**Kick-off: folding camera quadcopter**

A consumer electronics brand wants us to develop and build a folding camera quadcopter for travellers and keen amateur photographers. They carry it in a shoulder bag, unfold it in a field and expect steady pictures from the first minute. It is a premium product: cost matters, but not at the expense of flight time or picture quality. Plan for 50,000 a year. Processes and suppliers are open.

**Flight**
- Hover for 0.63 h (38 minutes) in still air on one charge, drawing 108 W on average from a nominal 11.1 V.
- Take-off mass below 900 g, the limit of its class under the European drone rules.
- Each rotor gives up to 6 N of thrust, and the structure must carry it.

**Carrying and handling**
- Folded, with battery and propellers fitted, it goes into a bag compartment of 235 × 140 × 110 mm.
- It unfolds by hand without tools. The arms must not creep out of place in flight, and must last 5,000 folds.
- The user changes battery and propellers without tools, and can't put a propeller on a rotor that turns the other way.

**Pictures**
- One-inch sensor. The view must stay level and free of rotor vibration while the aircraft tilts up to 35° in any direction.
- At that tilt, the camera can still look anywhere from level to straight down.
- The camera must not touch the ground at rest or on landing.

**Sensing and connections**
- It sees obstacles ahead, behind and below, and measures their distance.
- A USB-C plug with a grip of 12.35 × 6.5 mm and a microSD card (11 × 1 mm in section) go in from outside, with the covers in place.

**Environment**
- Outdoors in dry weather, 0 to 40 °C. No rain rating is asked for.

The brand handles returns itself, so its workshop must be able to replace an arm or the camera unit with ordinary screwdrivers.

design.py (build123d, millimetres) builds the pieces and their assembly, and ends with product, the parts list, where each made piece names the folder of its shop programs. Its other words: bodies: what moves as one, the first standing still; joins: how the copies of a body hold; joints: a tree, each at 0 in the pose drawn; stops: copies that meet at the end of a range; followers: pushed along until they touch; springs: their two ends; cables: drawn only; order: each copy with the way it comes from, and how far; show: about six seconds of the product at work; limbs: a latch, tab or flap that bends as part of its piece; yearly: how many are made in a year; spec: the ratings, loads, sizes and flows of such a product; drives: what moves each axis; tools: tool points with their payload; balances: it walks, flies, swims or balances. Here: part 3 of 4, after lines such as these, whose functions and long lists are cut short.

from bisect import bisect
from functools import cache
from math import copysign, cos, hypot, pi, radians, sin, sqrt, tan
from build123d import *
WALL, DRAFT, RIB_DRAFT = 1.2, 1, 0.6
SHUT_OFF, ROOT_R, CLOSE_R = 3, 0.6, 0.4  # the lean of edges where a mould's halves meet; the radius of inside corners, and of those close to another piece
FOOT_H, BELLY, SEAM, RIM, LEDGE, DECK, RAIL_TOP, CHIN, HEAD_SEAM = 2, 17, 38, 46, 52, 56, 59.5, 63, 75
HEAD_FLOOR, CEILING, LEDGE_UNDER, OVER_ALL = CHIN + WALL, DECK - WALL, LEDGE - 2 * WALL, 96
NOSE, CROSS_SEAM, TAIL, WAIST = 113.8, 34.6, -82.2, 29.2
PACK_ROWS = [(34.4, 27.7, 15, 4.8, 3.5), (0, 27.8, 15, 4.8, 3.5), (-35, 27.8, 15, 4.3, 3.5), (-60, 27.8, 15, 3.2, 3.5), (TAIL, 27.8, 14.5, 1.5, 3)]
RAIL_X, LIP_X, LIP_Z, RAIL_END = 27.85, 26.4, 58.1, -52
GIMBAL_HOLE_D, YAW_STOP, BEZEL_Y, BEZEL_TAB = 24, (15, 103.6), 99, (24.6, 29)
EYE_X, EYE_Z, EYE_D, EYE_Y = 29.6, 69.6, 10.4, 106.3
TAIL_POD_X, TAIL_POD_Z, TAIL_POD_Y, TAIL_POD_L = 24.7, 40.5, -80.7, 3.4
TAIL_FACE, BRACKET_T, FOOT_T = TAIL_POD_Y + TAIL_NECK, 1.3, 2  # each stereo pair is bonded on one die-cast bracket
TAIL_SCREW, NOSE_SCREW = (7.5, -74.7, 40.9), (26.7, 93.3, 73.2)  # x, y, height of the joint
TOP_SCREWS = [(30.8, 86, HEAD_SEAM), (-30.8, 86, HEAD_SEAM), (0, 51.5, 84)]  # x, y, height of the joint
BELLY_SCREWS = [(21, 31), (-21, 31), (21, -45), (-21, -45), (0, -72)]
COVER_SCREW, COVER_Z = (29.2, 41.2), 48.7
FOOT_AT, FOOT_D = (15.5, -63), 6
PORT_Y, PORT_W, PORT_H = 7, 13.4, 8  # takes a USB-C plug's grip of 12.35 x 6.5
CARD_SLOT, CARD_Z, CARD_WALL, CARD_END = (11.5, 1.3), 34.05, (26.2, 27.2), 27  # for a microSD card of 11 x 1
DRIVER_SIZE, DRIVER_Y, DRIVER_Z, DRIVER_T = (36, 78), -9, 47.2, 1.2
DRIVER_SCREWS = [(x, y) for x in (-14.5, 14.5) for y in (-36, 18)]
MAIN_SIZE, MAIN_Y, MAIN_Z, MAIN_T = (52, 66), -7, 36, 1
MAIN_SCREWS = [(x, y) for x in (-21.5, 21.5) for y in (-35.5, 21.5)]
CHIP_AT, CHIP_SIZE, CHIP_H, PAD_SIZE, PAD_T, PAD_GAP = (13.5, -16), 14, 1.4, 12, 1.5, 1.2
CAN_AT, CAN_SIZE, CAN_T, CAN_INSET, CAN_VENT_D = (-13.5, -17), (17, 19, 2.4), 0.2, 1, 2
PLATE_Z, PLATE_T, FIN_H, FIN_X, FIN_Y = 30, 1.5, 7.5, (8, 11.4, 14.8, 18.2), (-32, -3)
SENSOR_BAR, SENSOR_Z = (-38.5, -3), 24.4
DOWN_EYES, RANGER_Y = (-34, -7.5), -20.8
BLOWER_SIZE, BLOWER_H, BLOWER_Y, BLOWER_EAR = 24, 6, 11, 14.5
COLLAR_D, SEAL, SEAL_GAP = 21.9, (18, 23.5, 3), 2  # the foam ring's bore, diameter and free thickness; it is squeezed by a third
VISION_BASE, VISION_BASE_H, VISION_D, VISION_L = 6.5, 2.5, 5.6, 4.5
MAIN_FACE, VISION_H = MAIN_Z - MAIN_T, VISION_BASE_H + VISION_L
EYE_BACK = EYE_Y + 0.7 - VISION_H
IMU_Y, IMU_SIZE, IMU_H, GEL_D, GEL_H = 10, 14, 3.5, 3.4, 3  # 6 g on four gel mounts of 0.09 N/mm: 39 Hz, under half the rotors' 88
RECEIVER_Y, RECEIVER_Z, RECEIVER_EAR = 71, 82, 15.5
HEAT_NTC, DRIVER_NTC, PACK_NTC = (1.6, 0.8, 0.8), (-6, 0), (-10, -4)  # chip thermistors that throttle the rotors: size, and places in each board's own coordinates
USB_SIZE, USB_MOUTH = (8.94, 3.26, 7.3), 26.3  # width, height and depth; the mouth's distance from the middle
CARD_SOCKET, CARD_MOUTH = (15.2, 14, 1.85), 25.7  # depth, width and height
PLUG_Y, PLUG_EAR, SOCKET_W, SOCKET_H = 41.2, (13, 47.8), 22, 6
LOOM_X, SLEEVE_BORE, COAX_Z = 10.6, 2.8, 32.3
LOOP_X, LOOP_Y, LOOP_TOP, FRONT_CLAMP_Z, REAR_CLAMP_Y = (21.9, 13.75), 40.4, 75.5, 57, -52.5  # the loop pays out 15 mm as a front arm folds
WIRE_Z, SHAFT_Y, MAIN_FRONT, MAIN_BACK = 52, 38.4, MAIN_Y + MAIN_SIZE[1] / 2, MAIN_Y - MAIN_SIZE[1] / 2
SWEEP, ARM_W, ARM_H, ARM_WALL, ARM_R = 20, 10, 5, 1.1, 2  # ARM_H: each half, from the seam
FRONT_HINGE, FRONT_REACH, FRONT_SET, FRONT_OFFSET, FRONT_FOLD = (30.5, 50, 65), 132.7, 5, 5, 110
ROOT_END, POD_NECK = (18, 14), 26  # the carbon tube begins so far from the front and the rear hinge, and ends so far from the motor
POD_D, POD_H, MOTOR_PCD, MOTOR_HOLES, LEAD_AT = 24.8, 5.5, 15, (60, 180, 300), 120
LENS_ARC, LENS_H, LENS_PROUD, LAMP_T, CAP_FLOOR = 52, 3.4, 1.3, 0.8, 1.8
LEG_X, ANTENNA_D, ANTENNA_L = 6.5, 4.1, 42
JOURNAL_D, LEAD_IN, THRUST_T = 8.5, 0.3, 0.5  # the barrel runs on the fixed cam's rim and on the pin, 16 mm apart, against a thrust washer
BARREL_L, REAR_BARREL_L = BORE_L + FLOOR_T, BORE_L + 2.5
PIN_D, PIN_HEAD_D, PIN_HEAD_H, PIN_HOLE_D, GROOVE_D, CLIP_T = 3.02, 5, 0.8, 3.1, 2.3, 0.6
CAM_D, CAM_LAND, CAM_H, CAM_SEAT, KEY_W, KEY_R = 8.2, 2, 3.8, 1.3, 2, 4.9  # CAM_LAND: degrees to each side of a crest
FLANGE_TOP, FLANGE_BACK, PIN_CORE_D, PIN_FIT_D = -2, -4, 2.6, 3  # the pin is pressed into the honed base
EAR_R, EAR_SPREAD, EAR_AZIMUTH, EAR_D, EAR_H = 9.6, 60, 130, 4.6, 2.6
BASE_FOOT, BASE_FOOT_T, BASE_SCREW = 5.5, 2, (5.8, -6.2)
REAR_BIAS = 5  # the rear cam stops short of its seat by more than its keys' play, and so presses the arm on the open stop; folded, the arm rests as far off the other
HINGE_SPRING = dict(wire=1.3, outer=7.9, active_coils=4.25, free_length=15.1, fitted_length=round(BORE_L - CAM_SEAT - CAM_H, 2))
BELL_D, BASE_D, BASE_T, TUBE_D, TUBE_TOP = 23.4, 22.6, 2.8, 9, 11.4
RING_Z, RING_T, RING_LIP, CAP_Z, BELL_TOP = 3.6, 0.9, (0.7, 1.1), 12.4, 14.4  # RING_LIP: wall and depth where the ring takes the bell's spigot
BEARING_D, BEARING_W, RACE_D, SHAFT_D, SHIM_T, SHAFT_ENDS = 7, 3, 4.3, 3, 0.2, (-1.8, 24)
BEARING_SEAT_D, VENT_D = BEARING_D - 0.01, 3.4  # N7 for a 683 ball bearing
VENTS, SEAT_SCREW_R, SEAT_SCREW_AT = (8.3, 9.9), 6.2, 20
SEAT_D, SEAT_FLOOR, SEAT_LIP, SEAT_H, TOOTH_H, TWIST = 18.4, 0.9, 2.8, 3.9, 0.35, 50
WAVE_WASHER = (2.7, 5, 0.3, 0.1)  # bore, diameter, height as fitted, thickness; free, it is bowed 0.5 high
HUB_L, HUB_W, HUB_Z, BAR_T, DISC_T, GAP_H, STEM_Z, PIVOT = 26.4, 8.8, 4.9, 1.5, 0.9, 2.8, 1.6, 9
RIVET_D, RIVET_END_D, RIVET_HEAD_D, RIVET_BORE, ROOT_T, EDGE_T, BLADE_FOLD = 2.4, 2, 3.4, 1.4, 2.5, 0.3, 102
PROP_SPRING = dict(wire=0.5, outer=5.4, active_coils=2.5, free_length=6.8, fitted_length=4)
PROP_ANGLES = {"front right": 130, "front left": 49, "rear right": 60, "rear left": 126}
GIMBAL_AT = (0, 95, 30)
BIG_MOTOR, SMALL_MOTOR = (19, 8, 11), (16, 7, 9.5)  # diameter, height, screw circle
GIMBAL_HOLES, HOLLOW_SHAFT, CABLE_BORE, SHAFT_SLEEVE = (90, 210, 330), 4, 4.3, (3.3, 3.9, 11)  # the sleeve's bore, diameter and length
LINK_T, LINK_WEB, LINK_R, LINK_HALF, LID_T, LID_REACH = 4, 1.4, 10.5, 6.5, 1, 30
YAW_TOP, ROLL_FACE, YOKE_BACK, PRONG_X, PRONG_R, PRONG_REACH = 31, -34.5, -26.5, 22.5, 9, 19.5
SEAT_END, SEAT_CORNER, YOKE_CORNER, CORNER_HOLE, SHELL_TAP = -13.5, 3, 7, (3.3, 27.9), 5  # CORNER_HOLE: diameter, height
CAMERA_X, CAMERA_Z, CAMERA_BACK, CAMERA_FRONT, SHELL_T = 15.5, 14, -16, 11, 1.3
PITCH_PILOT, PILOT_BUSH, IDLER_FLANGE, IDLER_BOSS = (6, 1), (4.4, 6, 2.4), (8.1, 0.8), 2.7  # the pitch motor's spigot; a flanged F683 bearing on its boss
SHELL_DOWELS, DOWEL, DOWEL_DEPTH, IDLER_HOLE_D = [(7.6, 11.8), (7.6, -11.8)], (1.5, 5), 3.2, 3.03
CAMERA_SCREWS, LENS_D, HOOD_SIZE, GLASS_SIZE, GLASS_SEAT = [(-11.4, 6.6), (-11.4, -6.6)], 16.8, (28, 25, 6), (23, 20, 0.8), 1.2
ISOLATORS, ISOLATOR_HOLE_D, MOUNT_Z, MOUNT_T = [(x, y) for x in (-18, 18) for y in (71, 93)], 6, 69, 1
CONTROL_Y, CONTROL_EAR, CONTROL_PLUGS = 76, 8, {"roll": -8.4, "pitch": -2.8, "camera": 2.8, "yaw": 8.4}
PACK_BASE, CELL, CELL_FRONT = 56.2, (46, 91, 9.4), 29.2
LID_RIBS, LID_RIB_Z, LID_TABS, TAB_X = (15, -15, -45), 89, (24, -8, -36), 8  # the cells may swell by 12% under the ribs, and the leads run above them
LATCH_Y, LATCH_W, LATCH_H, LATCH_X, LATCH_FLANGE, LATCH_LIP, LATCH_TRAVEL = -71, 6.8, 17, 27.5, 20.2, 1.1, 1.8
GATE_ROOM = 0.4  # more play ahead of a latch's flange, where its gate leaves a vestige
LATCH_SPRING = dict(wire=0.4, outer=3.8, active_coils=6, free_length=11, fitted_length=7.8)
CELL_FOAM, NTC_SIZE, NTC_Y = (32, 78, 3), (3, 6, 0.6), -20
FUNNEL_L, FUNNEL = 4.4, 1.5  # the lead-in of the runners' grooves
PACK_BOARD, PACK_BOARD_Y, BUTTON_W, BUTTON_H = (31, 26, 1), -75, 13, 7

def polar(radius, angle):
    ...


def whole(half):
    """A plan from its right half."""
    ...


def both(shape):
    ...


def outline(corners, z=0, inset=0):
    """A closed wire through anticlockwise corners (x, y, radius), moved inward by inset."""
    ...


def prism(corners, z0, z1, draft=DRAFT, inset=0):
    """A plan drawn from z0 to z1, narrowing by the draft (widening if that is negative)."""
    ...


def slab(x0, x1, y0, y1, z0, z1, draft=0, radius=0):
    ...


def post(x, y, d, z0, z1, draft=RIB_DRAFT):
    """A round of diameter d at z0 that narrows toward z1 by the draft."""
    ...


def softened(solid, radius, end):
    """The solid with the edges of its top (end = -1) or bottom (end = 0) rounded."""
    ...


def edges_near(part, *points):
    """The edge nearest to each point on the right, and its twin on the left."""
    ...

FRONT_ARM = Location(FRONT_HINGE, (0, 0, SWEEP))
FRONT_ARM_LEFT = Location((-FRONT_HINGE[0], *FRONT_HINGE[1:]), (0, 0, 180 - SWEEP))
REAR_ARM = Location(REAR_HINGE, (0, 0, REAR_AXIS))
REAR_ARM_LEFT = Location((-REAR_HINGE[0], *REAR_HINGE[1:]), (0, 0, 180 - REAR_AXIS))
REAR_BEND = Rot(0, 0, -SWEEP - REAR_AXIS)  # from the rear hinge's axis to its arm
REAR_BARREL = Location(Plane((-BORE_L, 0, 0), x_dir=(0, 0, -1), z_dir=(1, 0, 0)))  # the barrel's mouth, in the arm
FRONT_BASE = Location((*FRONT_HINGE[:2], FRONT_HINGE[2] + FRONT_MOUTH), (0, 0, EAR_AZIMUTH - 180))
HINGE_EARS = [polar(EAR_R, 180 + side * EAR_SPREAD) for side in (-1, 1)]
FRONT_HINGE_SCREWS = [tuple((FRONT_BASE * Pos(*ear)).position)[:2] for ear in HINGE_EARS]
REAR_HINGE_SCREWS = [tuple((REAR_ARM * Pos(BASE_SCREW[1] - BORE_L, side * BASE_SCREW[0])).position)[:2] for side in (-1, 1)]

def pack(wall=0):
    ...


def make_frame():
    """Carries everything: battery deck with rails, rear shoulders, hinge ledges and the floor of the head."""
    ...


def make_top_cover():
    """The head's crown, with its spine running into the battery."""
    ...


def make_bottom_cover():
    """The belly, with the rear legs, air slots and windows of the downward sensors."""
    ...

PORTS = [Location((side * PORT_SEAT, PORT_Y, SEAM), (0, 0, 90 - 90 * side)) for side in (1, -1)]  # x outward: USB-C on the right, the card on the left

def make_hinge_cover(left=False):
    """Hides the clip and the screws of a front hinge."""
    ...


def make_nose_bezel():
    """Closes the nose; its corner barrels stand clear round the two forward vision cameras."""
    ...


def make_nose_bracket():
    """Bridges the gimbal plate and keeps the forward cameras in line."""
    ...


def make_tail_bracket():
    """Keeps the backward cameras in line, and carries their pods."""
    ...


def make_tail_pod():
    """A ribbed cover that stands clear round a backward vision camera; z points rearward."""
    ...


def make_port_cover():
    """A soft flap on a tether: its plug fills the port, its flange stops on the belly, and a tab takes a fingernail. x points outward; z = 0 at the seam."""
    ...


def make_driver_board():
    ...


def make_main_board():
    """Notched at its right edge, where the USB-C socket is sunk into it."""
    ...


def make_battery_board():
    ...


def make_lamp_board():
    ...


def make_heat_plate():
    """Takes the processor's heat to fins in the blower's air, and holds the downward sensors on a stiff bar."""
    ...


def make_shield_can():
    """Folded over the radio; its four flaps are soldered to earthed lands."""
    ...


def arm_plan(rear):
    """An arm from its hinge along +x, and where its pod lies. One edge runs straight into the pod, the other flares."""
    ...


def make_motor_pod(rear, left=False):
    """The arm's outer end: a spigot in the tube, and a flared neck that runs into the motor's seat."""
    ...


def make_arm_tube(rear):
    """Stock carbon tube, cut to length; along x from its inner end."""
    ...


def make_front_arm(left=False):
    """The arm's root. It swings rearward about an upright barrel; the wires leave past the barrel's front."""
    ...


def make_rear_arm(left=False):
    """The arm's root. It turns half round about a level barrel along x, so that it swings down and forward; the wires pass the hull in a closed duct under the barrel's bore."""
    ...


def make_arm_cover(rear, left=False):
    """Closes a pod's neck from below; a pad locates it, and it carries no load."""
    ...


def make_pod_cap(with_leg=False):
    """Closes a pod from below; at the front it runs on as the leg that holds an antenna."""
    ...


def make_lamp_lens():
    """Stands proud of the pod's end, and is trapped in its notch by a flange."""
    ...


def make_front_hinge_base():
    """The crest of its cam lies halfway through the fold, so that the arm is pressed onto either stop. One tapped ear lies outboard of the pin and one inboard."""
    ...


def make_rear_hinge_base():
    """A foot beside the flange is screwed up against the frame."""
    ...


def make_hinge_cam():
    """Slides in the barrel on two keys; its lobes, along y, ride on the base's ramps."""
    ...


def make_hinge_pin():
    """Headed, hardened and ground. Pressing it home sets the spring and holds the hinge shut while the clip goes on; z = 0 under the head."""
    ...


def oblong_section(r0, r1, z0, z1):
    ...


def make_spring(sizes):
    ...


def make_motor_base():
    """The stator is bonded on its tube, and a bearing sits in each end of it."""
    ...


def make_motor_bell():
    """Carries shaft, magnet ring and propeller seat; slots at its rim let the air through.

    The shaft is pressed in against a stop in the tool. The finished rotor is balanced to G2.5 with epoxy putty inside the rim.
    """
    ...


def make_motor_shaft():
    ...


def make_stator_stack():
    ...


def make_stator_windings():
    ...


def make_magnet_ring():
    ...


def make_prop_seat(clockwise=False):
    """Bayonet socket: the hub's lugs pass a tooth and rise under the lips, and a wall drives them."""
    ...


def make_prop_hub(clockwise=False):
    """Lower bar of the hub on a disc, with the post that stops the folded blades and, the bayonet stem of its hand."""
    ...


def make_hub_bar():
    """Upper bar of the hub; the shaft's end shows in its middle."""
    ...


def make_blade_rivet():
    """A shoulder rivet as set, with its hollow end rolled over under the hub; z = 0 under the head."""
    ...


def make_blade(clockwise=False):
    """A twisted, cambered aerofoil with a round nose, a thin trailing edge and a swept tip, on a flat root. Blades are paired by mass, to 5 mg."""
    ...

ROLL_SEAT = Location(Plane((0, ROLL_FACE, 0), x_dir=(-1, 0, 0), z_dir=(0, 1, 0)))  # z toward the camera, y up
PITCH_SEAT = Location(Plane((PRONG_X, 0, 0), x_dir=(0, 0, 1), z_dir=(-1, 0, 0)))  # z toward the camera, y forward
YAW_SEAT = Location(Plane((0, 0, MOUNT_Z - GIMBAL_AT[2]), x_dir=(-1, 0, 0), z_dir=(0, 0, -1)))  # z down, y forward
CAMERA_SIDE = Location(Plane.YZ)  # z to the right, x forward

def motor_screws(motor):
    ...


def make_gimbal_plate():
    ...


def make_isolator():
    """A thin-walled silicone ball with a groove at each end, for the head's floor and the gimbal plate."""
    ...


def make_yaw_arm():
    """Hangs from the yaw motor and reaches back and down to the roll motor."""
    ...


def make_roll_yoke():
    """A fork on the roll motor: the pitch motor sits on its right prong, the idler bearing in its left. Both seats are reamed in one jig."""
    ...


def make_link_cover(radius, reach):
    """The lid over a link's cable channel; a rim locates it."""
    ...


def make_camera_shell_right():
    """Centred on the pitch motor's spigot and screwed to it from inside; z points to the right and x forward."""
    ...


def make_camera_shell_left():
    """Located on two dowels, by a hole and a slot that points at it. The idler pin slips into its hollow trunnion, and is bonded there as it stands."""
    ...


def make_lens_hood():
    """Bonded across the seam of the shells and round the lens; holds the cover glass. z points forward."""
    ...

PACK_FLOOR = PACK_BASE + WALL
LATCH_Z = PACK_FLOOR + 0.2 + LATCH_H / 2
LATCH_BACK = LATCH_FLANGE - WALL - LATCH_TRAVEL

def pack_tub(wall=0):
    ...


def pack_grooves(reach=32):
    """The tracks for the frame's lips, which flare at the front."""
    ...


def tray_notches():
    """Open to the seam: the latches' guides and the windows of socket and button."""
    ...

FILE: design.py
def make_battery_tray():
    """Lower half of the pack: runners, latch housings and the slots for its board."""
    w = LATCH_W / 2
    with BuildPart() as tray:
        add(pack_tub())
        runner, top = LIP_X - 0.3 - WALL, RAIL_TOP + 1.4
        with BuildSketch(Plane.XZ.offset(-40)):  # of the room inside, between and above the runners
            add(Face(outline(whole([(runner, PACK_FLOOR, ROOT_R), (runner + 0.1, top, ROOT_R), (runner + 0.9, top, ROOT_R), (32, top + 6, 0), (32, HEAD_SEAM + 1, 0)]))))
        add(softened(pack_tub(WALL), ROOT_R, 0) & extrude(amount=130, mode=Mode.PRIVATE), mode=Mode.SUBTRACT)
        housing = slab(LATCH_BACK - WALL, 30, LATCH_Y - w - 2.6, LATCH_Y + w + 2.5 + GATE_ROOM, HEAD_SEAM, PACK_BASE + 0.5, -RIB_DRAFT)
        add(both(housing & pack_tub(WALL / 2)))
        add(tray_notches(), mode=Mode.SUBTRACT)
        for y0, y1 in ((PACK_BOARD_Y + 0.05, PACK_BOARD_Y + 1.05), (PACK_BOARD_Y - 2.05, PACK_BOARD_Y - 1.05)):
            add(both(slab(PACK_BOARD[0] / 2 - 1, LATCH_BACK - 0.5, y0, y1, PACK_FLOOR - 0.1, PACK_FLOOR + 6, RIB_DRAFT)))
        front = PACK_ROWS[0][0]
        add(both(slab(LIP_X - 0.3 - FUNNEL - WALL, 32, front - FUNNEL_L - 0.2, 40, RAIL_TOP + FUNNEL + 1.4, PACK_BASE + 0.5, -DRAFT) & pack_tub(WALL / 2)))
        x, y = SOCKET_W / 2 + 1.7, front - 2.9  # angle ribs behind the socket's flange take the mating force
        angle = [(x - 2.6, y - 1.1, 0), (x + 1.1, y - 1.1, 0.6), (x + 1.1, front - 0.8, 0), (x, front - 0.8, 0), (x, y, 0), (x - 2.6, y, 0)]
        add(both(prism(angle, HEAD_SEAM, PACK_BASE + 0.7, -RIB_DRAFT)))
        ends = LATCH_Y - w - 1.4, LATCH_Y + w + 1.4 + GATE_ROOM, LATCH_Y + w + 2.6 + GATE_ROOM  # of a latch's pocket, and of its housing
        uprights = [(LATCH_BACK, ends[0]), (LATCH_BACK, ends[1]), (runner, ends[2]), (x + 1.2, front - WALL), (runner + 1.5, front - WALL)]
        feet = [(LATCH_BACK - WALL, LATCH_Y + 2), (LATCH_FLANGE, ends[2])]
        fillet(edges_near(tray.part, *((*at, (PACK_FLOOR + HEAD_SEAM) / 2 + 1) for at in uprights), *((*at, PACK_FLOOR) for at in feet)), CLOSE_R)
        add(pack_grooves(), mode=Mode.SUBTRACT)
    return tray.part


def make_battery_lid():
    """Upper half of the pack, and the aircraft's rear top."""
    inside = pack(WALL / 2)
    with BuildPart() as lid:
        add(pack())
        add(pack(WALL).fillet(ROOT_R, pack(WALL).faces().sort_by(Axis.Y)[-1].edges().sort_by(Axis.Z)[-1:]), mode=Mode.SUBTRACT)
        ribs = both(slab(7.5, 8.5, PACK_BOARD_Y - 2, PACK_BOARD_Y + 2, PACK_FLOOR + PACK_BOARD[1], OVER_ALL, -RIB_DRAFT))  # on the board
        ribs += [rib for y in LID_RIBS for rib in both(slab(9.6, 16, y - 0.5, y + 0.5, LID_RIB_Z, OVER_ALL, -RIB_DRAFT))]  # the leads run between them
        add([rib & inside for rib in ribs])
        finger = slab(5.6, 6.6, TAIL + 2.25, TAIL + 4.4, HEAD_SEAM + 1, HEAD_SEAM - 5, DRAFT)  # behind the button's flange
        add(both((slab(5.55, 6.65, TAIL, TAIL + 4.5, HEAD_SEAM + 0.7, 92, -RIB_DRAFT) & inside) + finger))
        for y in LID_TABS:  # tabs that locate it in the tray
            tab = slab(24.3, 26.3, y - 0.5, y + 0.5, HEAD_SEAM + 0.5, HEAD_SEAM - 1.5, DRAFT)
            add(both((slab(24.2, 30, y - 0.5, y + 0.5, HEAD_SEAM + 0.2, 92, -RIB_DRAFT) & inside) + tab))
    return lid.part


def make_battery_latch():
    """A button that is also the catch: its ramp passes the frame's post, its square back locks. z points outward from the flange, x forward."""
    w, out, depth = LATCH_W / 2, LATCH_X - LATCH_FLANGE, LATCH_SPRING["fitted_length"] - LATCH_TRAVEL
    with BuildPart() as latch:
        with BuildSketch():
            RectangleRounded(LATCH_W, LATCH_H, 0.6)
        extrude(amount=out, taper=RIB_DRAFT)
        with BuildSketch():
            Rectangle(LATCH_W + 2 * LATCH_LIP, LATCH_H)
        extrude(amount=-WALL, taper=DRAFT)
        fillet(latch.faces().sort_by(Axis.Z)[0].edges().filter_by(Axis.Y), CLOSE_R)
        with BuildSketch(Plane.XZ):
            Polygon((-0.6, out), (w + 0.2, out - 1.9), (w + 0.2, out + 1), (-0.6, out + 1), align=None)
        extrude(amount=LATCH_H, both=True, mode=Mode.SUBTRACT)
        hollow = softened(slab(WALL - w, w - WALL, 3.2, LATCH_H / 2 - WALL, -WALL, depth - WALL, DRAFT, 1.5 * ROOT_R), ROOT_R, -1)
        add([post(0, 0, LATCH_SPRING["outer"] + 0.5, -WALL, depth - WALL, DRAFT), hollow, hollow.mirror(Plane.XZ)], mode=Mode.SUBTRACT)  # the spring's seat between two hollows
    return latch.part


def make_power_button():
    """Translucent silicone, so that the charge lamps shine through; its flange is trapped inside the tail. z points rearward."""
    with BuildPart() as button:
        with BuildSketch():
            RectangleRounded(BUTTON_W, BUTTON_H, 1)
        extrude(amount=1.7, taper=2)
        with BuildSketch(), Locations((0, -0.25)):  # flange
            RectangleRounded(BUTTON_W + 2, BUTTON_H + 1.5, 1)
        extrude(amount=-0.7, taper=2)
        with BuildSketch(Plane.XY.offset(-0.5)):  # plunger
            Circle(1.5)
        extrude(amount=-1.45, taper=3)
    return button.part



def cross_recess(top, size):
    return [slab(-size, size, -0.22, 0.22, top - 0.75, top + 0.1), slab(-0.22, 0.22, -size, size, top - 0.75, top + 0.1)]


def make_tapping_screw(length):
    with BuildPart() as screw:
        with BuildSketch(Plane.XZ):
            Polygon((0, -length), (0.2, -length), (1, 1.6 - length), (1, 0), (1.9, 0), (1.9, 0.96), (1.3, 1.66), (0, 1.66), align=None)
        revolve(axis=Axis.Z)
        add(cross_recess(1.66, 1), mode=Mode.SUBTRACT)
    return screw.part


def make_pan_screw(length, r=0.8, high=1.3):
    with BuildPart() as screw:
        with BuildSketch(Plane.XZ):
            Polygon((0, -length), (r - 0.2, -length), (r, 0.2 - length), (r, 0), (2 * r, 0), (2 * r, 0.45 * high), (1.25 * r, high), (0, high), align=None)
        revolve(axis=Axis.Z)
        add(cross_recess(high, r), mode=Mode.SUBTRACT)
    return screw.part


def make_cap_screw(length):
    with BuildPart() as screw:
        with BuildSketch(Plane.XZ):
            Polygon((0, -length), (0.75, -length), (1, 0.25 - length), (1, 0), (1.9, 0), (1.9, 1.8), (1.75, 2), (0, 2), align=None)
        revolve(axis=Axis.Z)
        with BuildSketch(Plane.XY.offset(2)):
            RegularPolygon(0.75, 6, major_radius=False)
        extrude(amount=-1.1, mode=Mode.SUBTRACT)
    return screw.part


def make_clip():
    with BuildPart() as clip:
        with BuildSketch():
            Circle(3)
            Circle(GROOVE_D / 2, mode=Mode.SUBTRACT)
            Polygon((0, -0.97), (1, -0.97), (3, -1.6), (3, 1.6), (1, 0.97), (0, 0.97), align=None, mode=Mode.SUBTRACT)
        extrude(amount=CLIP_T)
    return clip.part


def make_ring(bore, outside, height):
    with BuildPart() as ring:
        with BuildSketch(Plane.XZ):
            Polygon(*oblong_section(bore / 2, outside / 2, 0, height), align=None)
        revolve(axis=Axis.Z)
    return ring.part


def make_wave_washer():
    """Bowed once, with its crest on the blade; z = 0 under the crest."""
    bore, d, height, t = WAVE_WASHER
    bow = (d * d / 4 + height * height - t * t) / (2 * (height - t))
    with BuildPart() as washer:
        with BuildSketch(Plane.XZ), Locations((0, bow)):
            Circle(bow)
            Circle(bow - t, mode=Mode.SUBTRACT)
        extrude(amount=d, both=True)
        add(make_ring(bore, d, 2 * height).moved(Pos(0, 0, -t)), mode=Mode.INTERSECT)
    return washer.part


def make_outer_ring(flanged=False):
    r, inner = BEARING_D / 2, RACE_D / 2 + 0.05
    with BuildPart() as ring:
        with BuildSketch(Plane.XZ):
            Polygon((2.9, 0), (r, 0), (r, BEARING_W), (2.9, BEARING_W), (2.9, BEARING_W - 0.3), (inner, BEARING_W - 0.3), (inner, 0.3), (2.9, 0.3), align=None)
            if flanged:
                Polygon(*oblong_section(r, IDLER_FLANGE[0] / 2, BEARING_W - IDLER_FLANGE[1], BEARING_W), align=None)
        revolve(axis=Axis.Z)
    return ring.part


def make_round(d, length, edge):
    with BuildPart() as rod:
        Cylinder(d / 2, length, align=(Align.CENTER, Align.CENTER, Align.MIN))
        chamfer(rod.edges().filter_by(GeomType.CIRCLE), edge)
    return rod.part


def make_pad(w, length, h, radius=0):
    with BuildPart() as pad:
        with BuildSketch():
            RectangleRounded(w, length, radius) if radius else Rectangle(w, length)
        extrude(amount=h)
    return pad.part


def make_cable_clamp():
    """A self-adhesive clip; the wires run along y through the origin, and its pad lies above them."""
    with BuildPart() as clamp:
        with BuildSketch(Plane.XZ):
            RectangleRounded(6, 4.4, 1.5)
            Rectangle(6, CEILING - WIRE_Z, align=(Align.CENTER, Align.MIN))
            RectangleRounded(4.2, 2.7, 0.6, mode=Mode.SUBTRACT)
            Rectangle(0.9, 3, align=(Align.CENTER, Align.MAX), mode=Mode.SUBTRACT)
        extrude(amount=1.5, both=True)
    return clamp.part


def make_foot():
    with BuildPart() as foot:
        Cone(FOOT_D / 2 - 0.5, FOOT_D / 2, FOOT_H, align=(Align.CENTER, Align.CENTER, Align.MAX))
    return foot.part


def make_cell():
    with BuildPart() as cell:
        with BuildSketch(Plane.XZ), Locations((0, CELL[2] / 2)):
            RectangleRounded(CELL[0], CELL[2], 3)
        extrude(amount=CELL[1])
        add([slab(x - 4, x + 4, -CELL[1] - 4, -CELL[1], CELL[2] / 2 - 0.15, CELL[2] / 2 + 0.15) for x in (-TAB_X, TAB_X)])  # tabs
    return cell.part


CONTACTS = [2.4 * k - 8.4 for k in range(8)]


def make_battery_socket():
    """y = 0 on the pack's front face, z = 0 at the seam."""
    with BuildPart() as socket:
        add([slab(-SOCKET_W / 2, SOCKET_W / 2, -1.6, PLUG_Y - PACK_ROWS[0][0] - 0.1, -SOCKET_H, 0), slab(-SOCKET_W / 2 - 1.5, SOCKET_W / 2 + 1.5, -2.8, -1.45, -SOCKET_H - 1, 0)])
        add([slab(x - 0.35, x + 0.35, 1.5, 8, -4.8, -1.2) for x in CONTACTS], mode=Mode.SUBTRACT)
    return socket.part


def make_battery_plug():
    """y = 0 on its mating face, z = 0 at the seam."""
    x, y = PLUG_EAR[0], PLUG_EAR[1] - PLUG_Y
    with BuildPart() as plug:
        add([slab(-10.4, 10.4, 0, 5, -SOCKET_H, 0), *both(slab(9, x + 2.4, 2, y + 2.4, 2 - SOCKET_H, 3.5 - SOCKET_H, 0, 1))])
        add([slab(at - 0.3, at + 0.3, -4.5, 0, -4.5, -1.5) for at in CONTACTS])
        add(both(post(x, y, 2.2, -SOCKET_H, 0, 0)), mode=Mode.SUBTRACT)
    return plug.part


def make_usb_socket():
    """x points outward from its mouth, and z = 0 on the plug's axis; two feet are soldered under the main board."""
    (w, h, depth), under = USB_SIZE, MAIN_FACE - SEAM + PORT_H / 2
    with BuildPart() as socket:
        with BuildSketch(Plane.YZ):
            RectangleRounded(w, h, 1.5)
        extrude(amount=-depth)
        with BuildSketch(Plane.YZ):
            RectangleRounded(w - 0.6, h - 0.7, 1.2)
        extrude(amount=1 - depth, mode=Mode.SUBTRACT)
        add(slab(0.8 - depth, -0.8, -3.35, 3.35, -0.35, 0.35))  # tongue
        add([slab(-6, -2, side * 4.05, side * 5.6, under - 0.3, under) for side in (1, -1)])
    return socket.part


def make_card_socket():
    """x points outward from its mouth, and z = 0 in the middle of the card."""
    (length, w, h), top = CARD_SOCKET, MAIN_FACE - CARD_Z
    with BuildPart() as socket:
        add(slab(-length, 0, -w / 2, w / 2, top - h, top))
        add(slab(0.4 - length, 1, -5.6, 5.6, -0.55, 0.55), mode=Mode.SUBTRACT)
    return socket.part


def make_vision_camera():
    """z = 0 on its back; it looks along z."""
    with BuildPart() as camera:
        with BuildSketch():
            RectangleRounded(VISION_BASE, VISION_BASE, 1.5)
        extrude(amount=VISION_BASE_H)
        top = VISION_BASE_H + VISION_L
        with BuildSketch(Plane.XZ):
            Polygon((0, 1), (VISION_D / 2, 1), (VISION_D / 2, top), (2, top), (1.6, top - 0.5), (0, top - 0.2), align=None)
        revolve(axis=Axis.Z)
    return camera.part


def make_ranger():
    h = SENSOR_Z - BELLY - 0.4
    with BuildPart() as ranger:
        add([slab(-3.9, 3.9, -7.5, 7.5, 0, 1.5), slab(-3.2, 3.2, -6.2, 6.2, 1.5, h, 0, 2)])
        add([post(0, y, 4, h - 0.5, h + 1, 0) for y in (-3, 3)], mode=Mode.SUBTRACT)
    return ranger.part


def make_blower():
    """Its back lies on z = 0; air enters at +z and leaves toward -y."""
    r = BLOWER_SIZE / 2
    with BuildPart() as blower:
        add(prism([(-r, -r, 0), (r, -r, 0), (r, r, 10), (-r, r, 10)], 0, BLOWER_H, 0))
        add([prism([(1 - r, -r - 1, 0), (r - 1, -r - 1, 0), (r - 1, r - 1, 9), (1 - r, r - 1, 9)], 0.8, BLOWER_H - 0.8, 0), post(0, 0, 16, 2, BLOWER_H + 1, 0)], mode=Mode.SUBTRACT)
        add([post(0, 0, 9, 0.5, BLOWER_H - 0.5, 0), *(slab(4, 9.8, -0.2, 0.2, 1.3, BLOWER_H - 1.3).rotate(Axis.Z, 24 * k) for k in range(15))])
        add(both(slab(r - 0.5, BLOWER_EAR + 2.3, -2.3, 2.3, 3, 4.2, 0, 0.4) - post(BLOWER_EAR, 0, 2.2, 0, 9, 0)))
    return blower.part


def make_receiver():
    with BuildPart() as receiver:
        add([slab(-12, 12, -12, 12, 0, 1, 0, 1), slab(-RECEIVER_EAR - 2.4, RECEIVER_EAR + 2.4, -2.6, 2.6, 0, 1, 0, 1), slab(-10, 10, -10, 10, 1, 5, 0, 2), slab(-8, 8, -7, 7, -2, 0)])
        add(both(post(RECEIVER_EAR, 0, 2.2, -1, 2, 0)), mode=Mode.SUBTRACT)
    return receiver.part


def make_inertial_unit():
    """Sensor board and barometer under a lid, on a brass carrier."""
    with BuildPart() as unit:
        add([slab(-IMU_SIZE / 2, IMU_SIZE / 2, -IMU_SIZE / 2, IMU_SIZE / 2, 0, IMU_H - 1, 0, 1.5), slab(-5, 5, -5, 5, IMU_H - 1, IMU_H, 0, 1)])
    return unit.part


def make_gimbal_control():
    with BuildPart() as control:
        add([slab(-12, 12, -9, 9, 2.5, 3.5, 0, 1), *both(post(CONTROL_EAR, 0, 3.6, 0, 2.5, 0)), slab(-3.5, 3.5, -6, 1, 3.5, 4.5), slab(-7, 7, -9, -6.5, 3.5, 5.3)])
        add([slab(x - 2.2, x + 2.2, 4.5, 7.5, 3.5, 4.4) for x in CONTROL_PLUGS.values()])
        add(both(post(CONTROL_EAR, 0, 1.6, -1, 4, 0)), mode=Mode.SUBTRACT)
    return control.part


TAP_DEPTH = 3.1


def make_gimbal_stator(motor):
    with BuildPart() as stator:
        with BuildSketch(Plane.XZ):
            Polygon((3, 0), (motor[0] / 2, 0), (motor[0] / 2, 3.3), (3, 3.3), align=None)
        revolve(axis=Axis.Z)
        add([post(x, y, 1.6, -1, TAP_DEPTH + 0.1, 0) for x, y in motor_screws(motor)], mode=Mode.SUBTRACT)
    return stator.part


def make_gimbal_rotor(motor, spigot=0):
    """With a spigot, the hub stands out of the rotor's face and as far back inside the stator's bore."""
    d, h, _ = motor
    hub = [(PITCH_PILOT[0] / 2 - 0.01, h), (PITCH_PILOT[0] / 2 - 0.01, h + spigot - 0.3), (PITCH_PILOT[0] / 2 - 0.3, h + spigot)] if spigot else []
    with BuildPart() as rotor:
        with BuildSketch(Plane.XZ):
            Polygon((HOLLOW_SHAFT / 2, 0.3 + spigot), (2.97, 0.3 + spigot), (2.97, 3.5), (d / 2, 3.5), (d / 2, h - 0.4), (d / 2 - 0.4, h), *hub, (HOLLOW_SHAFT / 2, h + spigot), align=None)
        revolve(axis=Axis.Z)
        add([post(x, y, 1.6, h - TAP_DEPTH - 0.1, h + 1, 0) for x, y in motor_screws(motor)], mode=Mode.SUBTRACT)
    return rotor.part


def make_camera_module():
    """One-inch sensor, inertial sensor and lens with iris and focus drive; it looks along z from the pitch axis."""
    r, tip = LENS_D / 2, CAMERA_FRONT + HOOD_SIZE[2] - 1.4
    with BuildPart() as module:
        add([slab(-11.5, 11.5, -11, 11, -7.3, -6.3, 0, 1), slab(-10.5, 10.5, -10, 10, -6.3, 0, 0, 2)])
        with BuildSketch(Plane.XZ):
            Polygon((0, -1), (r + 1.5, -1), (r + 1.5, CAMERA_FRONT - SHELL_T - 0.4), (r, CAMERA_FRONT - SHELL_T - 0.4), (r, tip), (r - 1.2, tip), (4.5, tip - 2), (2.5, tip - 1.2), (0, tip - 0.9), align=None)
        revolve(axis=Axis.Z)
    return module.part


# ======================================================================== Places

def facing(origin, way, x=(1, 0, 0)):
    """A piece at origin with its z along way."""
    return Location(Plane(origin, x_dir=x, z_dir=way))

def upward(x, y, z):
    """A screw that goes in from below."""
    return Location((x, y, z), (180, 0, 0))


def spot(place, *point):
    return [round(v, 3) for v in (place * Pos(*point)).position]


def heading(place, *way):
    return [round(v, 5) for v in (place * Pos(*way)).position - place.position]


UP, DOWN, AHEAD, ASTERN, RIGHT, LEFT = (0, 0, 1), (0, 0, -1), (0, 1, 0), (0, -1, 0), (1, 0, 0), (-1, 0, 0)
SIDES, FLIP = (1, -1), Rot(0, 180, 0)
CORNERS = list(PROP_ANGLES)
CLOCKWISE = (False, True, True, False)
ARM_ANGLES = (SWEEP, 180 - SWEEP, -SWEEP, 180 + SWEEP)
ARMS = [FRONT_ARM, FRONT_ARM_LEFT, REAR_ARM * REAR_BEND, REAR_ARM_LEFT * REAR_BEND.inverse()]
PODS = [arm * Pos(arm_plan(k > 1)[1][0], SIDES[k % 2] * arm_plan(k > 1)[1][1]) for k, arm in enumerate(ARMS)]
MOTORS = [pod * Pos(0, 0, POD_H) for pod in PODS]
ROTORS = [Location(motor.position, (0, 0, PROP_ANGLES[corner])) for motor, corner in zip(MOTORS, CORNERS)]
BELLS = [rotor * Rot(0, 0, -SEAT_SCREW_AT if cw else SEAT_SCREW_AT) for rotor, cw in zip(ROTORS, CLOCKWISE)]
PROPS = [rotor * Pos(0, 0, BELL_TOP) for rotor in ROTORS]
PIVOTS = [[prop * Rot(0, 0, turn) * Pos(PIVOT, 0, HUB_Z + BAR_T + ROOT_T / 2) for turn in (0, 180)] for prop in PROPS]
BEARING_Z = (0, TUBE_TOP - BEARING_W)
HINGES = [FRONT_BASE, Location((-FRONT_HINGE[0], *tuple(FRONT_BASE.position)[1:]), (0, 0, -EAR_AZIMUTH)), REAR_ARM * REAR_BARREL, REAR_ARM_LEFT * REAR_BARREL]
CAMS = [hinge * Rot(0, 0, turn) * Pos(0, 0, CAM_SEAT) for hinge, turn in zip(HINGES, (FRONT_FOLD / 2, -FRONT_FOLD / 2, REAR_BIAS, -REAR_BIAS))]
GIMBAL = Pos(*GIMBAL_AT)
GIMBAL_MOTORS = [(GIMBAL * YAW_SEAT, BIG_MOTOR), (GIMBAL * ROLL_SEAT, BIG_MOTOR), (GIMBAL * PITCH_SEAT, SMALL_MOTOR)]
ROTOR_WEBS = (LINK_WEB, LINK_WEB, SHELL_T)
IDLER = GIMBAL * facing((BEARING_W - IDLER_FLANGE[1] - IDLER_BOSS - PRONG_X, 0, 0), LEFT, UP)
HOOD = GIMBAL * facing((0, CAMERA_FRONT, 0), AHEAD)
TAIL_PODS = [facing((side * TAIL_POD_X, TAIL_POD_Y, TAIL_POD_Z), ASTERN) for side in SIDES]
TUBES = [arm * Pos(ROOT_END[k > 1], 0 if k > 1 else SIDES[k % 2] * FRONT_SET) for k, arm in enumerate(ARMS)]
WASHERS = [pivot * Pos(0, 0, GAP_H - ROOT_T / 2 - WAVE_WASHER[2]) for pair in PIVOTS for pivot in pair]
LEADS = [motor * Pos(*polar(MOTOR_PCD / 2, SIDES[k % 2] * (LEAD_AT if k > 1 else -LEAD_AT))) for k, motor in enumerate(MOTORS)]
LATCHES = [facing((side * LATCH_FLANGE, LATCH_Y, LATCH_Z), (side, 0, 0), AHEAD) for side in SIDES]

if __name__ == "__main__":
    short_screw, screw, hinge_screw, long_screw = (make_tapping_screw(length) for length in (5, 6, 8, 12))
    motor_screw, m2_screw, short_pan_screw, pan_screw, m2_pan_screw = make_cap_screw(10), make_cap_screw(5), make_pan_screw(3), make_pan_screw(4), make_pan_screw(5, 1, 1.6)
    clip, rivet, foot, cell, vision = make_clip(), make_blade_rivet(), make_foot(), make_cell(), make_vision_camera()
    inner_ring, outer_ring, shim = make_ring(SHAFT_D, RACE_D, BEARING_W), make_outer_ring(), make_ring(SHAFT_D + 0.05, 5, SHIM_T)
    tail_pod, port_cover, isolator, latch = make_tail_pod(), make_port_cover(), make_isolator(), make_battery_latch()
    front_leg, pod_cap, lens, lamp, antenna = make_pod_cap(True), make_pod_cap(), make_lamp_lens(), make_lamp_board(), make_round(ANTENNA_D, ANTENNA_L, 0.15)
    front_base, rear_base, cam, pin = make_front_hinge_base(), make_rear_hinge_base(), make_hinge_cam(), make_hinge_pin()
    hinge_spring, prop_spring, latch_spring = (make_spring(sizes) for sizes in (HINGE_SPRING, PROP_SPRING, LATCH_SPRING))
    front_tube, rear_tube, thrust_washer, wave_washer = make_arm_tube(False), make_arm_tube(True), make_ring(PIN_HOLE_D, PIN_HEAD_D, THRUST_T), make_wave_washer()
    gel, dowel, heat_ntc = make_round(GEL_D, GEL_H, 0.2), make_round(*DOWEL, 0.15), make_pad(*HEAT_NTC)
    base, bell, shaft, stack, windings, magnets = make_motor_base(), make_motor_bell(), make_motor_shaft(), make_stator_stack(), make_stator_windings(), make_magnet_ring()
    seats, blades, hubs, bar = [make_prop_seat(), make_prop_seat(True)], [make_blade(), make_blade(True)], [make_prop_hub(), make_prop_hub(True)], make_hub_bar()
    sleeve, shaft_sleeve, clamp = make_ring(SLEEVE_BORE, VENT_D, BASE_T + 0.3), make_ring(*SHAFT_SLEEVE), make_cable_clamp()
    gimbal_stator, gimbal_rotor = make_gimbal_stator(BIG_MOTOR), make_gimbal_rotor(BIG_MOTOR)
    yaw_cover, prong_cover = make_link_cover(LINK_R, LID_REACH), make_link_cover(PRONG_R, PRONG_REACH)

    assembly = Compound(children=[
        Location() * make_frame(),  # Frame-1
        Location() * make_top_cover(),  # Top cover-1
        Location() * make_bottom_cover(),  # Bottom cover-1
        Location() * make_nose_bezel(),  # Nose bezel-1
        Location() * make_hinge_cover(),  # Hinge cover right-1
        Location() * make_hinge_cover(left=True),  # Hinge cover left-1
        facing((0, BEZEL_Y, EYE_Z), ASTERN) * make_nose_bracket(),  # Nose bracket-1
        facing((0, TAIL_FACE, TAIL_POD_Z), AHEAD) * make_tail_bracket(),  # Tail bracket-1
        *[Pos(side * NOSE_SCREW[0], NOSE_SCREW[1], NOSE_SCREW[2] + FOOT_T) * hinge_screw for side in SIDES],  # Bracket screw
        *[upward(side * TAIL_SCREW[0], TAIL_SCREW[1], TAIL_SCREW[2] - FOOT_T) * hinge_screw for side in SIDES],  # Bracket screw
        *[place * tail_pod for place in TAIL_PODS],  # Tail pod
        *[place * port_cover for place in PORTS],  # Port cover
        *[place * foot for place in [pod * Pos(LEG_X, 0, FOOT_H - FRONT_HINGE[2]) for pod in PODS[:2]] + [Pos(side * FOOT_AT[0], FOOT_AT[1], FOOT_H) for side in SIDES]],  # Foot
        *[upward(x, y, z - WALL) * screw for x, y, z in [(x, y, SEAM) for x, y in BELLY_SCREWS] + TOP_SCREWS],  # Cover screw
        *[upward(side * COVER_SCREW[0], COVER_SCREW[1], COVER_Z - 1) * short_screw for side in SIDES],  # Hinge cover screw

        Pos(0, DRIVER_Y, DRIVER_Z) * FLIP * make_driver_board(),  # Driver board-1
        Pos(0, MAIN_Y, MAIN_Z) * FLIP * make_main_board(),  # Main board-1
        Pos(*CHIP_AT, MAIN_FACE) * FLIP * make_pad(CHIP_SIZE, CHIP_SIZE, CHIP_H),  # Processor-1
        Pos(*CHIP_AT, MAIN_FACE - CHIP_H) * FLIP * make_pad(PAD_SIZE, PAD_SIZE, PAD_T),  # Thermal pad-1
        Pos(*CAN_AT, MAIN_FACE) * FLIP * make_shield_can(),  # Shield can-1
        Pos(USB_MOUTH, PORT_Y, SEAM - PORT_H / 2) * make_usb_socket(),  # USB socket-1
        Location((-CARD_MOUTH, PORT_Y, CARD_Z), (0, 0, 180)) * make_card_socket(),  # Card socket-1
        *[place * heat_ntc for place in (Pos(0, DRIVER_Y, DRIVER_Z) * FLIP * Pos(*DRIVER_NTC, DRIVER_T), facing((0, PACK_BOARD_Y, PACK_FLOOR + PACK_BOARD[1] / 2), ASTERN) * Pos(*PACK_NTC, PACK_BOARD[2]))],  # Board thermistor
        Pos(0, IMU_Y, MAIN_Z + GEL_H) * make_inertial_unit(),  # Inertial unit-1
        *[Pos(0, IMU_Y, MAIN_Z) * place * gel for place in GridLocations(IMU_SIZE - GEL_D - 1, IMU_SIZE - GEL_D - 1, 2, 2)],  # Gel mount
        Location() * make_heat_plate(),  # Heat plate-1
        Pos(0, BLOWER_Y, PLATE_Z) * FLIP * make_blower(),  # Blower-1
        Pos(0, BLOWER_Y, PLATE_Z - BLOWER_H) * FLIP * make_ring(*SEAL),  # Blower seal-1
        Pos(0, RANGER_Y, SENSOR_Z) * FLIP * make_ranger(),  # Ranger-1
        *[facing((side * EYE_X, EYE_BACK, EYE_Z), AHEAD) * vision for side in SIDES],  # Vision camera
        *[pod * Pos(0, 0, TAIL_POD_L - 0.6 - VISION_H) * vision for pod in TAIL_PODS],  # Vision camera
        *[Pos(0, y, SENSOR_Z) * FLIP * vision for y in DOWN_EYES],  # Vision camera
        Pos(0, RECEIVER_Y, RECEIVER_Z) * make_receiver(),  # Satellite receiver-1
        *[facing((side * LOOP_X[1], LOOP_Y, FRONT_CLAMP_Z), (side, 0, 0), AHEAD) * clamp for side in SIDES],  # Cable clamp
        *[Pos(side * LOOM_X, REAR_CLAMP_Y, WIRE_Z) * clamp for side in SIDES],  # Cable clamp
        Pos(0, PLUG_Y, HEAD_SEAM) * make_battery_plug(),  # Battery plug-1
        *[upward(x, y, DRIVER_Z - DRIVER_T) * screw for x, y in DRIVER_SCREWS],  # Board screw
        *[Pos(side * PLUG_EAR[0], PLUG_EAR[1], HEAD_SEAM - SOCKET_H + 3.5) * screw for side in SIDES],  # Board screw
        *[upward(side * RECEIVER_EAR, RECEIVER_Y, RECEIVER_Z) * screw for side in SIDES],  # Board screw
        *[upward(x, y, PLATE_Z) * long_screw for x, y in MAIN_SCREWS],  # Heat plate screw
        *[upward(side * BLOWER_EAR, BLOWER_Y, PLATE_Z - 4.2) * m2_screw for side in SIDES],  # Blower screw

        FRONT_ARM * make_front_arm(),  # Front arm right-1
        FRONT_ARM_LEFT * make_front_arm(left=True),  # Front arm left-1
        REAR_ARM * make_rear_arm(),  # Rear arm right-1
        REAR_ARM_LEFT * make_rear_arm(left=True),  # Rear arm left-1
        *[place * front_tube for place in TUBES[:2]],  # Front arm tube
        *[place * rear_tube for place in TUBES[2:]],  # Rear arm tube
        ARMS[0] * make_motor_pod(False),  # Front pod right-1
        ARMS[1] * make_motor_pod(False, left=True),  # Front pod left-1
        ARMS[2] * make_motor_pod(True),  # Rear pod right-1
        ARMS[3] * make_motor_pod(True, left=True),  # Rear pod left-1
        ARMS[0] * make_arm_cover(False),  # Front arm cover right-1
        ARMS[1] * make_arm_cover(False, left=True),  # Front arm cover left-1
        ARMS[2] * make_arm_cover(True),  # Rear arm cover right-1
        ARMS[3] * make_arm_cover(True, left=True),  # Rear arm cover left-1
        *[pod * front_leg for pod in PODS[:2]],  # Leg
        *[pod * pod_cap for pod in PODS[2:]],  # Pod cap
        *[pod * Pos(LEG_X, 0, FOOT_H + ARM_WALL - FRONT_HINGE[2]) * antenna for pod in PODS[:2]],  # Antenna
        *[pod * lens for pod in PODS],  # Lamp lens
        *[pod * lamp for pod in PODS],  # Lamp board
        *[hinge * front_base for hinge in HINGES[:2]],  # Front hinge base
        *[hinge * rear_base for hinge in HINGES[2:]],  # Rear hinge base
        *[place * cam for place in CAMS],  # Hinge cam
        *[place * Pos(0, 0, CAM_H) * hinge_spring for place in CAMS],  # Hinge spring
        *[hinge * Pos(0, 0, BARREL_L) * thrust_washer for hinge in HINGES],  # Thrust washer
        *[hinge * Pos(0, 0, BARREL_L + THRUST_T) * pin for hinge in HINGES],  # Hinge pin
        *[hinge * Location((0, 0, FLANGE_BACK - CLIP_T), (0, 0, 180)) * clip for hinge in HINGES],  # Hinge clip
        *[upward(side * x, y, LEDGE_UNDER) * m2_pan_screw for side in SIDES for x, y in FRONT_HINGE_SCREWS],  # Front hinge screw
        *[upward(side * x, y, SEAM + BASE_FOOT - BASE_FOOT_T) * hinge_screw for side in SIDES for x, y in REAR_HINGE_SCREWS],  # Rear hinge screw

        *[motor * base for motor in MOTORS],  # Motor base
        *[lead * sleeve for lead in LEADS],  # Lead sleeve
        *[motor * stack for motor in MOTORS],  # Stator stack
        *[motor * windings for motor in MOTORS],  # Stator windings
        *[motor * Pos(0, 0, z) * outer_ring for motor in MOTORS for z in BEARING_Z],  # Bearing outer ring
        *[motor * Pos(0, 0, z) * inner_ring for motor in MOTORS for z in BEARING_Z],  # Bearing inner ring
        *[place * bell for place in BELLS],  # Motor bell
        *[place * magnets for place in BELLS],  # Magnet ring
        *[place * shaft for place in BELLS],  # Motor shaft
        *[place * Pos(0, 0, -SHIM_T) * shim for place in BELLS],  # Shaft shim
        *[place * Pos(0, 0, -SHIM_T - CLIP_T) * clip for place in BELLS],  # Shaft clip
        *[pod * upward(*polar(MOTOR_PCD / 2, angle), -CAP_FLOOR) * motor_screw for pod in PODS for angle in MOTOR_HOLES],  # Motor screw

        *[prop * seats[0] for prop, cw in zip(PROPS, CLOCKWISE) if not cw],  # Propeller seat CCW
        *[prop * seats[1] for prop, cw in zip(PROPS, CLOCKWISE) if cw],  # Propeller seat CW
        *[place * Pos(side * SEAT_SCREW_R, 0, BELL_TOP + SEAT_FLOOR) * short_pan_screw for place in BELLS for side in SIDES],  # Seat screw
        *[prop * Pos(0, 0, SEAT_FLOOR) * prop_spring for prop in PROPS],  # Propeller spring
        *[prop * hubs[0] for prop, cw in zip(PROPS, CLOCKWISE) if not cw],  # Propeller hub CCW
        *[prop * hubs[1] for prop, cw in zip(PROPS, CLOCKWISE) if cw],  # Propeller hub CW
        *[place * wave_washer for place in WASHERS],  # Blade washer
        *[prop * Pos(0, 0, HUB_Z + BAR_T + GAP_H) * bar for prop in PROPS],  # Hub bar
        *[pivot * Pos(0, 0, GAP_H - ROOT_T / 2 + BAR_T) * rivet for pair in PIVOTS for pivot in pair],  # Blade rivet
        *[pivot * blades[0] for pair, cw in zip(PIVOTS, CLOCKWISE) if not cw for pivot in pair],  # Blade CCW
        *[pivot * blades[1] for pair, cw in zip(PIVOTS, CLOCKWISE) if cw for pivot in pair],  # Blade CW

        Pos(0, 0, MOUNT_Z) * make_gimbal_plate(),  # Gimbal plate-1
        *[Pos(x, y, CHIN) * isolator for x, y in ISOLATORS],  # Isolator
        Pos(0, CONTROL_Y, MOUNT_Z + MOUNT_T) * make_gimbal_control(),  # Gimbal controller-1
        *[seat * gimbal_stator for seat, _ in GIMBAL_MOTORS[:2]],  # Gimbal motor stator
        *[seat * gimbal_rotor for seat, _ in GIMBAL_MOTORS[:2]],  # Gimbal motor rotor
        GIMBAL * PITCH_SEAT * make_gimbal_stator(SMALL_MOTOR),  # Pitch motor stator-1
        GIMBAL * PITCH_SEAT * make_gimbal_rotor(SMALL_MOTOR, PITCH_PILOT[1]),  # Pitch motor rotor-1
        GIMBAL * PITCH_SEAT * Pos(0, 0, -LINK_WEB) * make_ring(*PILOT_BUSH),  # Pilot bush-1
        GIMBAL * make_yaw_arm(),  # Yaw arm-1
        GIMBAL * facing((0, 0, YAW_TOP - LINK_T), DOWN, LEFT) * yaw_cover,  # Yaw arm cover-1
        GIMBAL * facing((0, ROLL_FACE - LINK_T, 0), ASTERN, LEFT) * yaw_cover,  # Yaw arm cover-2
        GIMBAL * make_roll_yoke(),  # Roll yoke-1
        *[GIMBAL * facing((side * (PRONG_X + LINK_T), 0, 0), (side, 0, 0), (0, 0, -side)) * prong_cover for side in SIDES],  # Yoke cover
        IDLER * make_outer_ring(flanged=True),  # Idler outer ring-1
        IDLER * inner_ring,  # Idler inner ring-1
        IDLER * Pos(0, 0, BEARING_W - 8) * make_round(SHAFT_D, 8, 0.3),  # Idler pin-1
        GIMBAL * CAMERA_SIDE * make_camera_shell_right(),  # Camera shell right-1
        GIMBAL * CAMERA_SIDE * make_camera_shell_left(),  # Camera shell left-1
        *[GIMBAL * CAMERA_SIDE * Pos(x, y, -DOWEL[1] / 2) * dowel for x, y in SHELL_DOWELS],  # Shell dowel
        GIMBAL * facing((0, 0, 0), AHEAD) * make_camera_module(),  # Camera module-1
        HOOD * make_lens_hood(),  # Lens hood-1
        HOOD * Pos(0, 0, HOOD_SIZE[2] - GLASS_SEAT) * make_pad(*GLASS_SIZE, 3.5),  # Cover glass-1
        *[GIMBAL * CAMERA_SIDE * upward(x, y, -2) * m2_screw for x, y in CAMERA_SCREWS],  # Camera screw
        *[GIMBAL * YAW_SEAT * upward(x, y, -MOUNT_T) * short_pan_screw for x, y in motor_screws(BIG_MOTOR)],  # Plate screw
        *[seat * upward(x, y, -LINK_WEB) * pan_screw for seat, motor in GIMBAL_MOTORS[1:] for x, y in motor_screws(motor)],  # Stator screw
        *[seat * Pos(0, 0, (motor[1] - SHAFT_SLEEVE[2]) / 2) * shaft_sleeve for seat, motor in GIMBAL_MOTORS],  # Shaft sleeve
        *[seat * Pos(x, y, motor[1] + web) * pan_screw for (seat, motor), web in zip(GIMBAL_MOTORS, ROTOR_WEBS) for x, y in motor_screws(motor)],  # Rotor screw
        *[upward(side * CONTROL_EAR, CONTROL_Y, MOUNT_Z) * pan_screw for side in SIDES],  # Controller screw

        Location() * make_battery_tray(),  # Battery tray-1
        Location() * make_battery_lid(),  # Battery lid-1
        *[Pos(0, CELL_FRONT, PACK_FLOOR + k * CELL[2]) * cell for k in range(3)],  # Cell
        Pos(0, CELL_FRONT - CELL[1] / 2, PACK_FLOOR + 3 * CELL[2]) * make_pad(*CELL_FOAM, 2),  # Cell foam-1
        facing((-CELL[0] / 2, NTC_Y, PACK_FLOOR + 1.5 * CELL[2]), LEFT, UP) * make_pad(*NTC_SIZE, 1),  # Thermistor-1
        facing((0, PACK_BOARD_Y, PACK_FLOOR + PACK_BOARD[1] / 2), ASTERN) * make_battery_board(),  # Battery board-1
        Pos(0, PACK_ROWS[0][0], HEAD_SEAM) * make_battery_socket(),  # Battery socket-1
        facing((0, TAIL + 1.45, HEAD_SEAM - BUTTON_H / 2), ASTERN) * make_power_button(),  # Power button-1
        *[place * latch for place in LATCHES],  # Battery latch
        *[place * Pos(0, 0, LATCH_BACK - LATCH_FLANGE) * latch_spring for place in LATCHES],  # Latch spring
    ])


# ======================================================================== The product

def copies(name, *numbers):
    return [f"{name}-{number}" for number in numbers]


def put(names, way, travel=30, **more):
    return {"put": [names] if isinstance(names, str) else names, "from": list(way), "travel": travel, **more}


def made(name, material, finish, **more):
    return {name: {"folder": name.lower().replace(" ", "_"), "material": material, "finish": finish, **more}}


def bought(name, what, material, finish, grams, **more):
    return {name: {"bought": what, "material": material, "finish": finish, "grams": grams, **more}}


def tapped(d, pitch, places, z0, z1):
    return [{"male": False, "d": d, "pitch": pitch, "from": [x, y, z0], "to": [x, y, z1]} for x, y in places]


GREY, CARBON, BLACK, GUNMETAL = "#909193 plastic", "#333436 plastic", "#1b1b1d plastic", "#3c3e42 paint"
ARM_NAMES = [f"{corner.split()[0].capitalize()} arm {corner.split()[1]}" for corner in CORNERS]
COVER_NAMES = [name.replace("arm", "arm cover") for name in ARM_NAMES]
POD_NAMES = [name.replace("arm", "pod") for name in ARM_NAMES]
TUBE_NAMES = copies("Front arm tube", 1, 2) + copies("Rear arm tube", 1, 2)
BASE_NAMES = copies("Front hinge base", 1, 2) + copies("Rear hinge base", 1, 2)
SPRING_NAMES = copies("Hinge spring", 1, 2, 3, 4)
CAP_NAMES = copies("Leg", 1, 2) + copies("Pod cap", 1, 2)
SEAT_NAMES = ["Propeller seat CCW-1", "Propeller seat CW-1", "Propeller seat CW-2", "Propeller seat CCW-2"]
HUB_NAMES = [name.replace("seat", "hub") for name in SEAT_NAMES]
BLADE_NAMES = [copies("Blade CCW", 1, 2), copies("Blade CW", 1, 2), copies("Blade CW", 3, 4), copies("Blade CCW", 3, 4)]
STATOR, YAW_MOTOR, PITCH_MOTOR = "wound brushless motor stator 1906, 12 slots, 0.2 mm insulated laminations, 1000 KV, 11 A", "gimbal motor 1908, 12 V, hollow shaft, magnetic encoder", "gimbal motor 1607, 12 V, hollow shaft, 6 mm pilots, magnetic encoder"
IDLER_BEARING = "flanged ball bearing F683ZZ, 3 x 7 x 3"


def stowed(k, turns=0):
    """The joint values that set a propeller's hub across its arm and fold both blades along it."""
    corner, hand = CORNERS[k], -1 if CLOCKWISE[k] else 1
    turn = hand * (ARM_ANGLES[k] + 90 - PROP_ANGLES[corner]) % 180
    fold = (ARM_ANGLES[k] - PROP_ANGLES[corner] - hand * turn) % 360 - 180
    return {f"{corner} rotor": 360 * turns + turn, f"{corner} blade 1": fold, f"{corner} blade 2": -fold}


pieces = {
    **made("Frame", "PBT-GF30", GREY),
    **made("Top cover", "PC-ABS", GREY), **made("Bottom cover", "PC-ABS", GREY), **made("Nose bezel", "PC", BLACK),
    **made("Hinge cover right", "PC-ABS", GREY), **made("Hinge cover left", "PC-ABS", GREY), **made("Tail pod", "PC-ABS", GREY), **made("Port cover", "TPE", "#808183 rubber"),
    **made("Nose bracket", "aluminium A380", "aluminium"), **made("Tail bracket", "aluminium A380", "aluminium"),
    **{key: value for name in ARM_NAMES + POD_NAMES + COVER_NAMES for key, value in made(name, "PA6-GF30", "#2a2b2d plastic" if name in ARM_NAMES else CARBON).items()},
    **bought("Front arm tube", "carbon fibre square tube 10 x 10 x 1, twill weave, cut to 88.7", "carbon fibre composite", CARBON, 4.6),
    **bought("Rear arm tube", "carbon fibre square tube 10 x 10 x 1, twill weave, cut to 85", "carbon fibre composite", CARBON, 4.4),
    **made("Leg", "PC-ABS", CARBON), **made("Pod cap", "PC-ABS", CARBON), **made("Lamp lens", "PC", "#dcdee0 plastic"),
    **made("Front hinge base", "stainless steel 420", "steel", threads=tapped(2, 0.4, HINGE_EARS, FLANGE_BACK, FLANGE_BACK + EAR_H)),
    **made("Rear hinge base", "stainless steel 420", "steel"), **made("Hinge cam", "stainless steel 420", "steel"),
    **made("Hinge pin", "stainless steel 420", "stainless steel"), **made("Hinge spring", "spring steel", "steel"),
    **made("Motor base", "aluminium A380", "black paint", threads=tapped(2, 0.4, [polar(MOTOR_PCD / 2, angle) for angle in MOTOR_HOLES], 0, BASE_T)),
    **made("Motor bell", "aluminium A380", "#202022 paint", threads=tapped(1.6, 0.35, [(side * SEAT_SCREW_R, 0) for side in SIDES], BELL_TOP, CAP_Z)),
    **made("Motor shaft", "stainless steel 420", "stainless steel"),
    **made("Propeller seat CCW", "PA6-GF30", "#454648 plastic"), **made("Propeller seat CW", "PA6-GF30", "#454648 plastic"), **made("Propeller spring", "stainless steel 304", "stainless steel"),
    **made("Propeller hub CCW", "PA6-GF30", BLACK), **made("Propeller hub CW", "PA6-GF30", BLACK),
    **made("Hub bar", "PA6-GF30", BLACK), **made("Blade CCW", "PA6-GF30", "#3b3c3e plastic"), **made("Blade CW", "PA6-GF30", "#3b3c3e plastic"),
    **made("Blade rivet", "stainless steel 304", "stainless steel", set=True),
    **made("Gimbal plate", "aluminium 5052-H32", "black anodised"), **made("Isolator", "silicone", "dark grey rubber"),
    **made("Yaw arm", "aluminium A380", GUNMETAL), **made("Roll yoke", "aluminium A380", GUNMETAL), **made("Yaw arm cover", "PC-ABS", CARBON), **made("Yoke cover", "PC-ABS", CARBON),
    **made("Camera shell right", "aluminium A380", GUNMETAL, threads=tapped(2, 0.4, CAMERA_SCREWS, 0, SHELL_TAP)), **made("Camera shell left", "aluminium A380", GUNMETAL), **made("Lens hood", "PC", BLACK),
    **made("Battery tray", "PC-ABS V0", GREY), **made("Battery lid", "PC-ABS V0", GREY), **made("Battery latch", "acetal (POM)", "#a0a1a3 plastic"),
    **made("Latch spring", "stainless steel 304", "stainless steel"), **made("Power button", "silicone", "#77787a rubber"),
    **made("Heat plate", "aluminium A380", "aluminium", threads=tapped(2, 0.4, [(side * BLOWER_EAR, BLOWER_Y) for side in SIDES], PLATE_Z - 3, PLATE_Z + PLATE_T)),
    **made("Shield can", "nickel silver", "nickel"),
    **made("Driver board", "FR4", "black"), **made("Main board", "FR4", "black"), **made("Battery board", "FR4", "green"), **made("Lamp board", "FR4", "white"),
    **bought("Stator stack", STATOR, "laminated silicon steel", "steel", 6), **bought("Stator windings", STATOR, "copper", "copper", 4.4),
    **bought("Magnet ring", "brushless motor rotor ring 23.4 x 8.8, 14 neodymium magnets N42SH", "steel ring with neodymium magnets", "blackened steel", 7),
    **bought("Gimbal motor stator", YAW_MOTOR, "aluminium, steel and copper", "black anodised", 5, threads=tapped(1.6, 0.35, motor_screws(BIG_MOTOR), 0, TAP_DEPTH)),
    **bought("Gimbal motor rotor", YAW_MOTOR, "aluminium and steel", "grey anodised", 5, threads=tapped(1.6, 0.35, motor_screws(BIG_MOTOR), BIG_MOTOR[1], BIG_MOTOR[1] - TAP_DEPTH)),
    **bought("Pitch motor stator", PITCH_MOTOR, "aluminium, steel and copper", "black anodised", 3.4, threads=tapped(1.6, 0.35, motor_screws(SMALL_MOTOR), 0, TAP_DEPTH)),
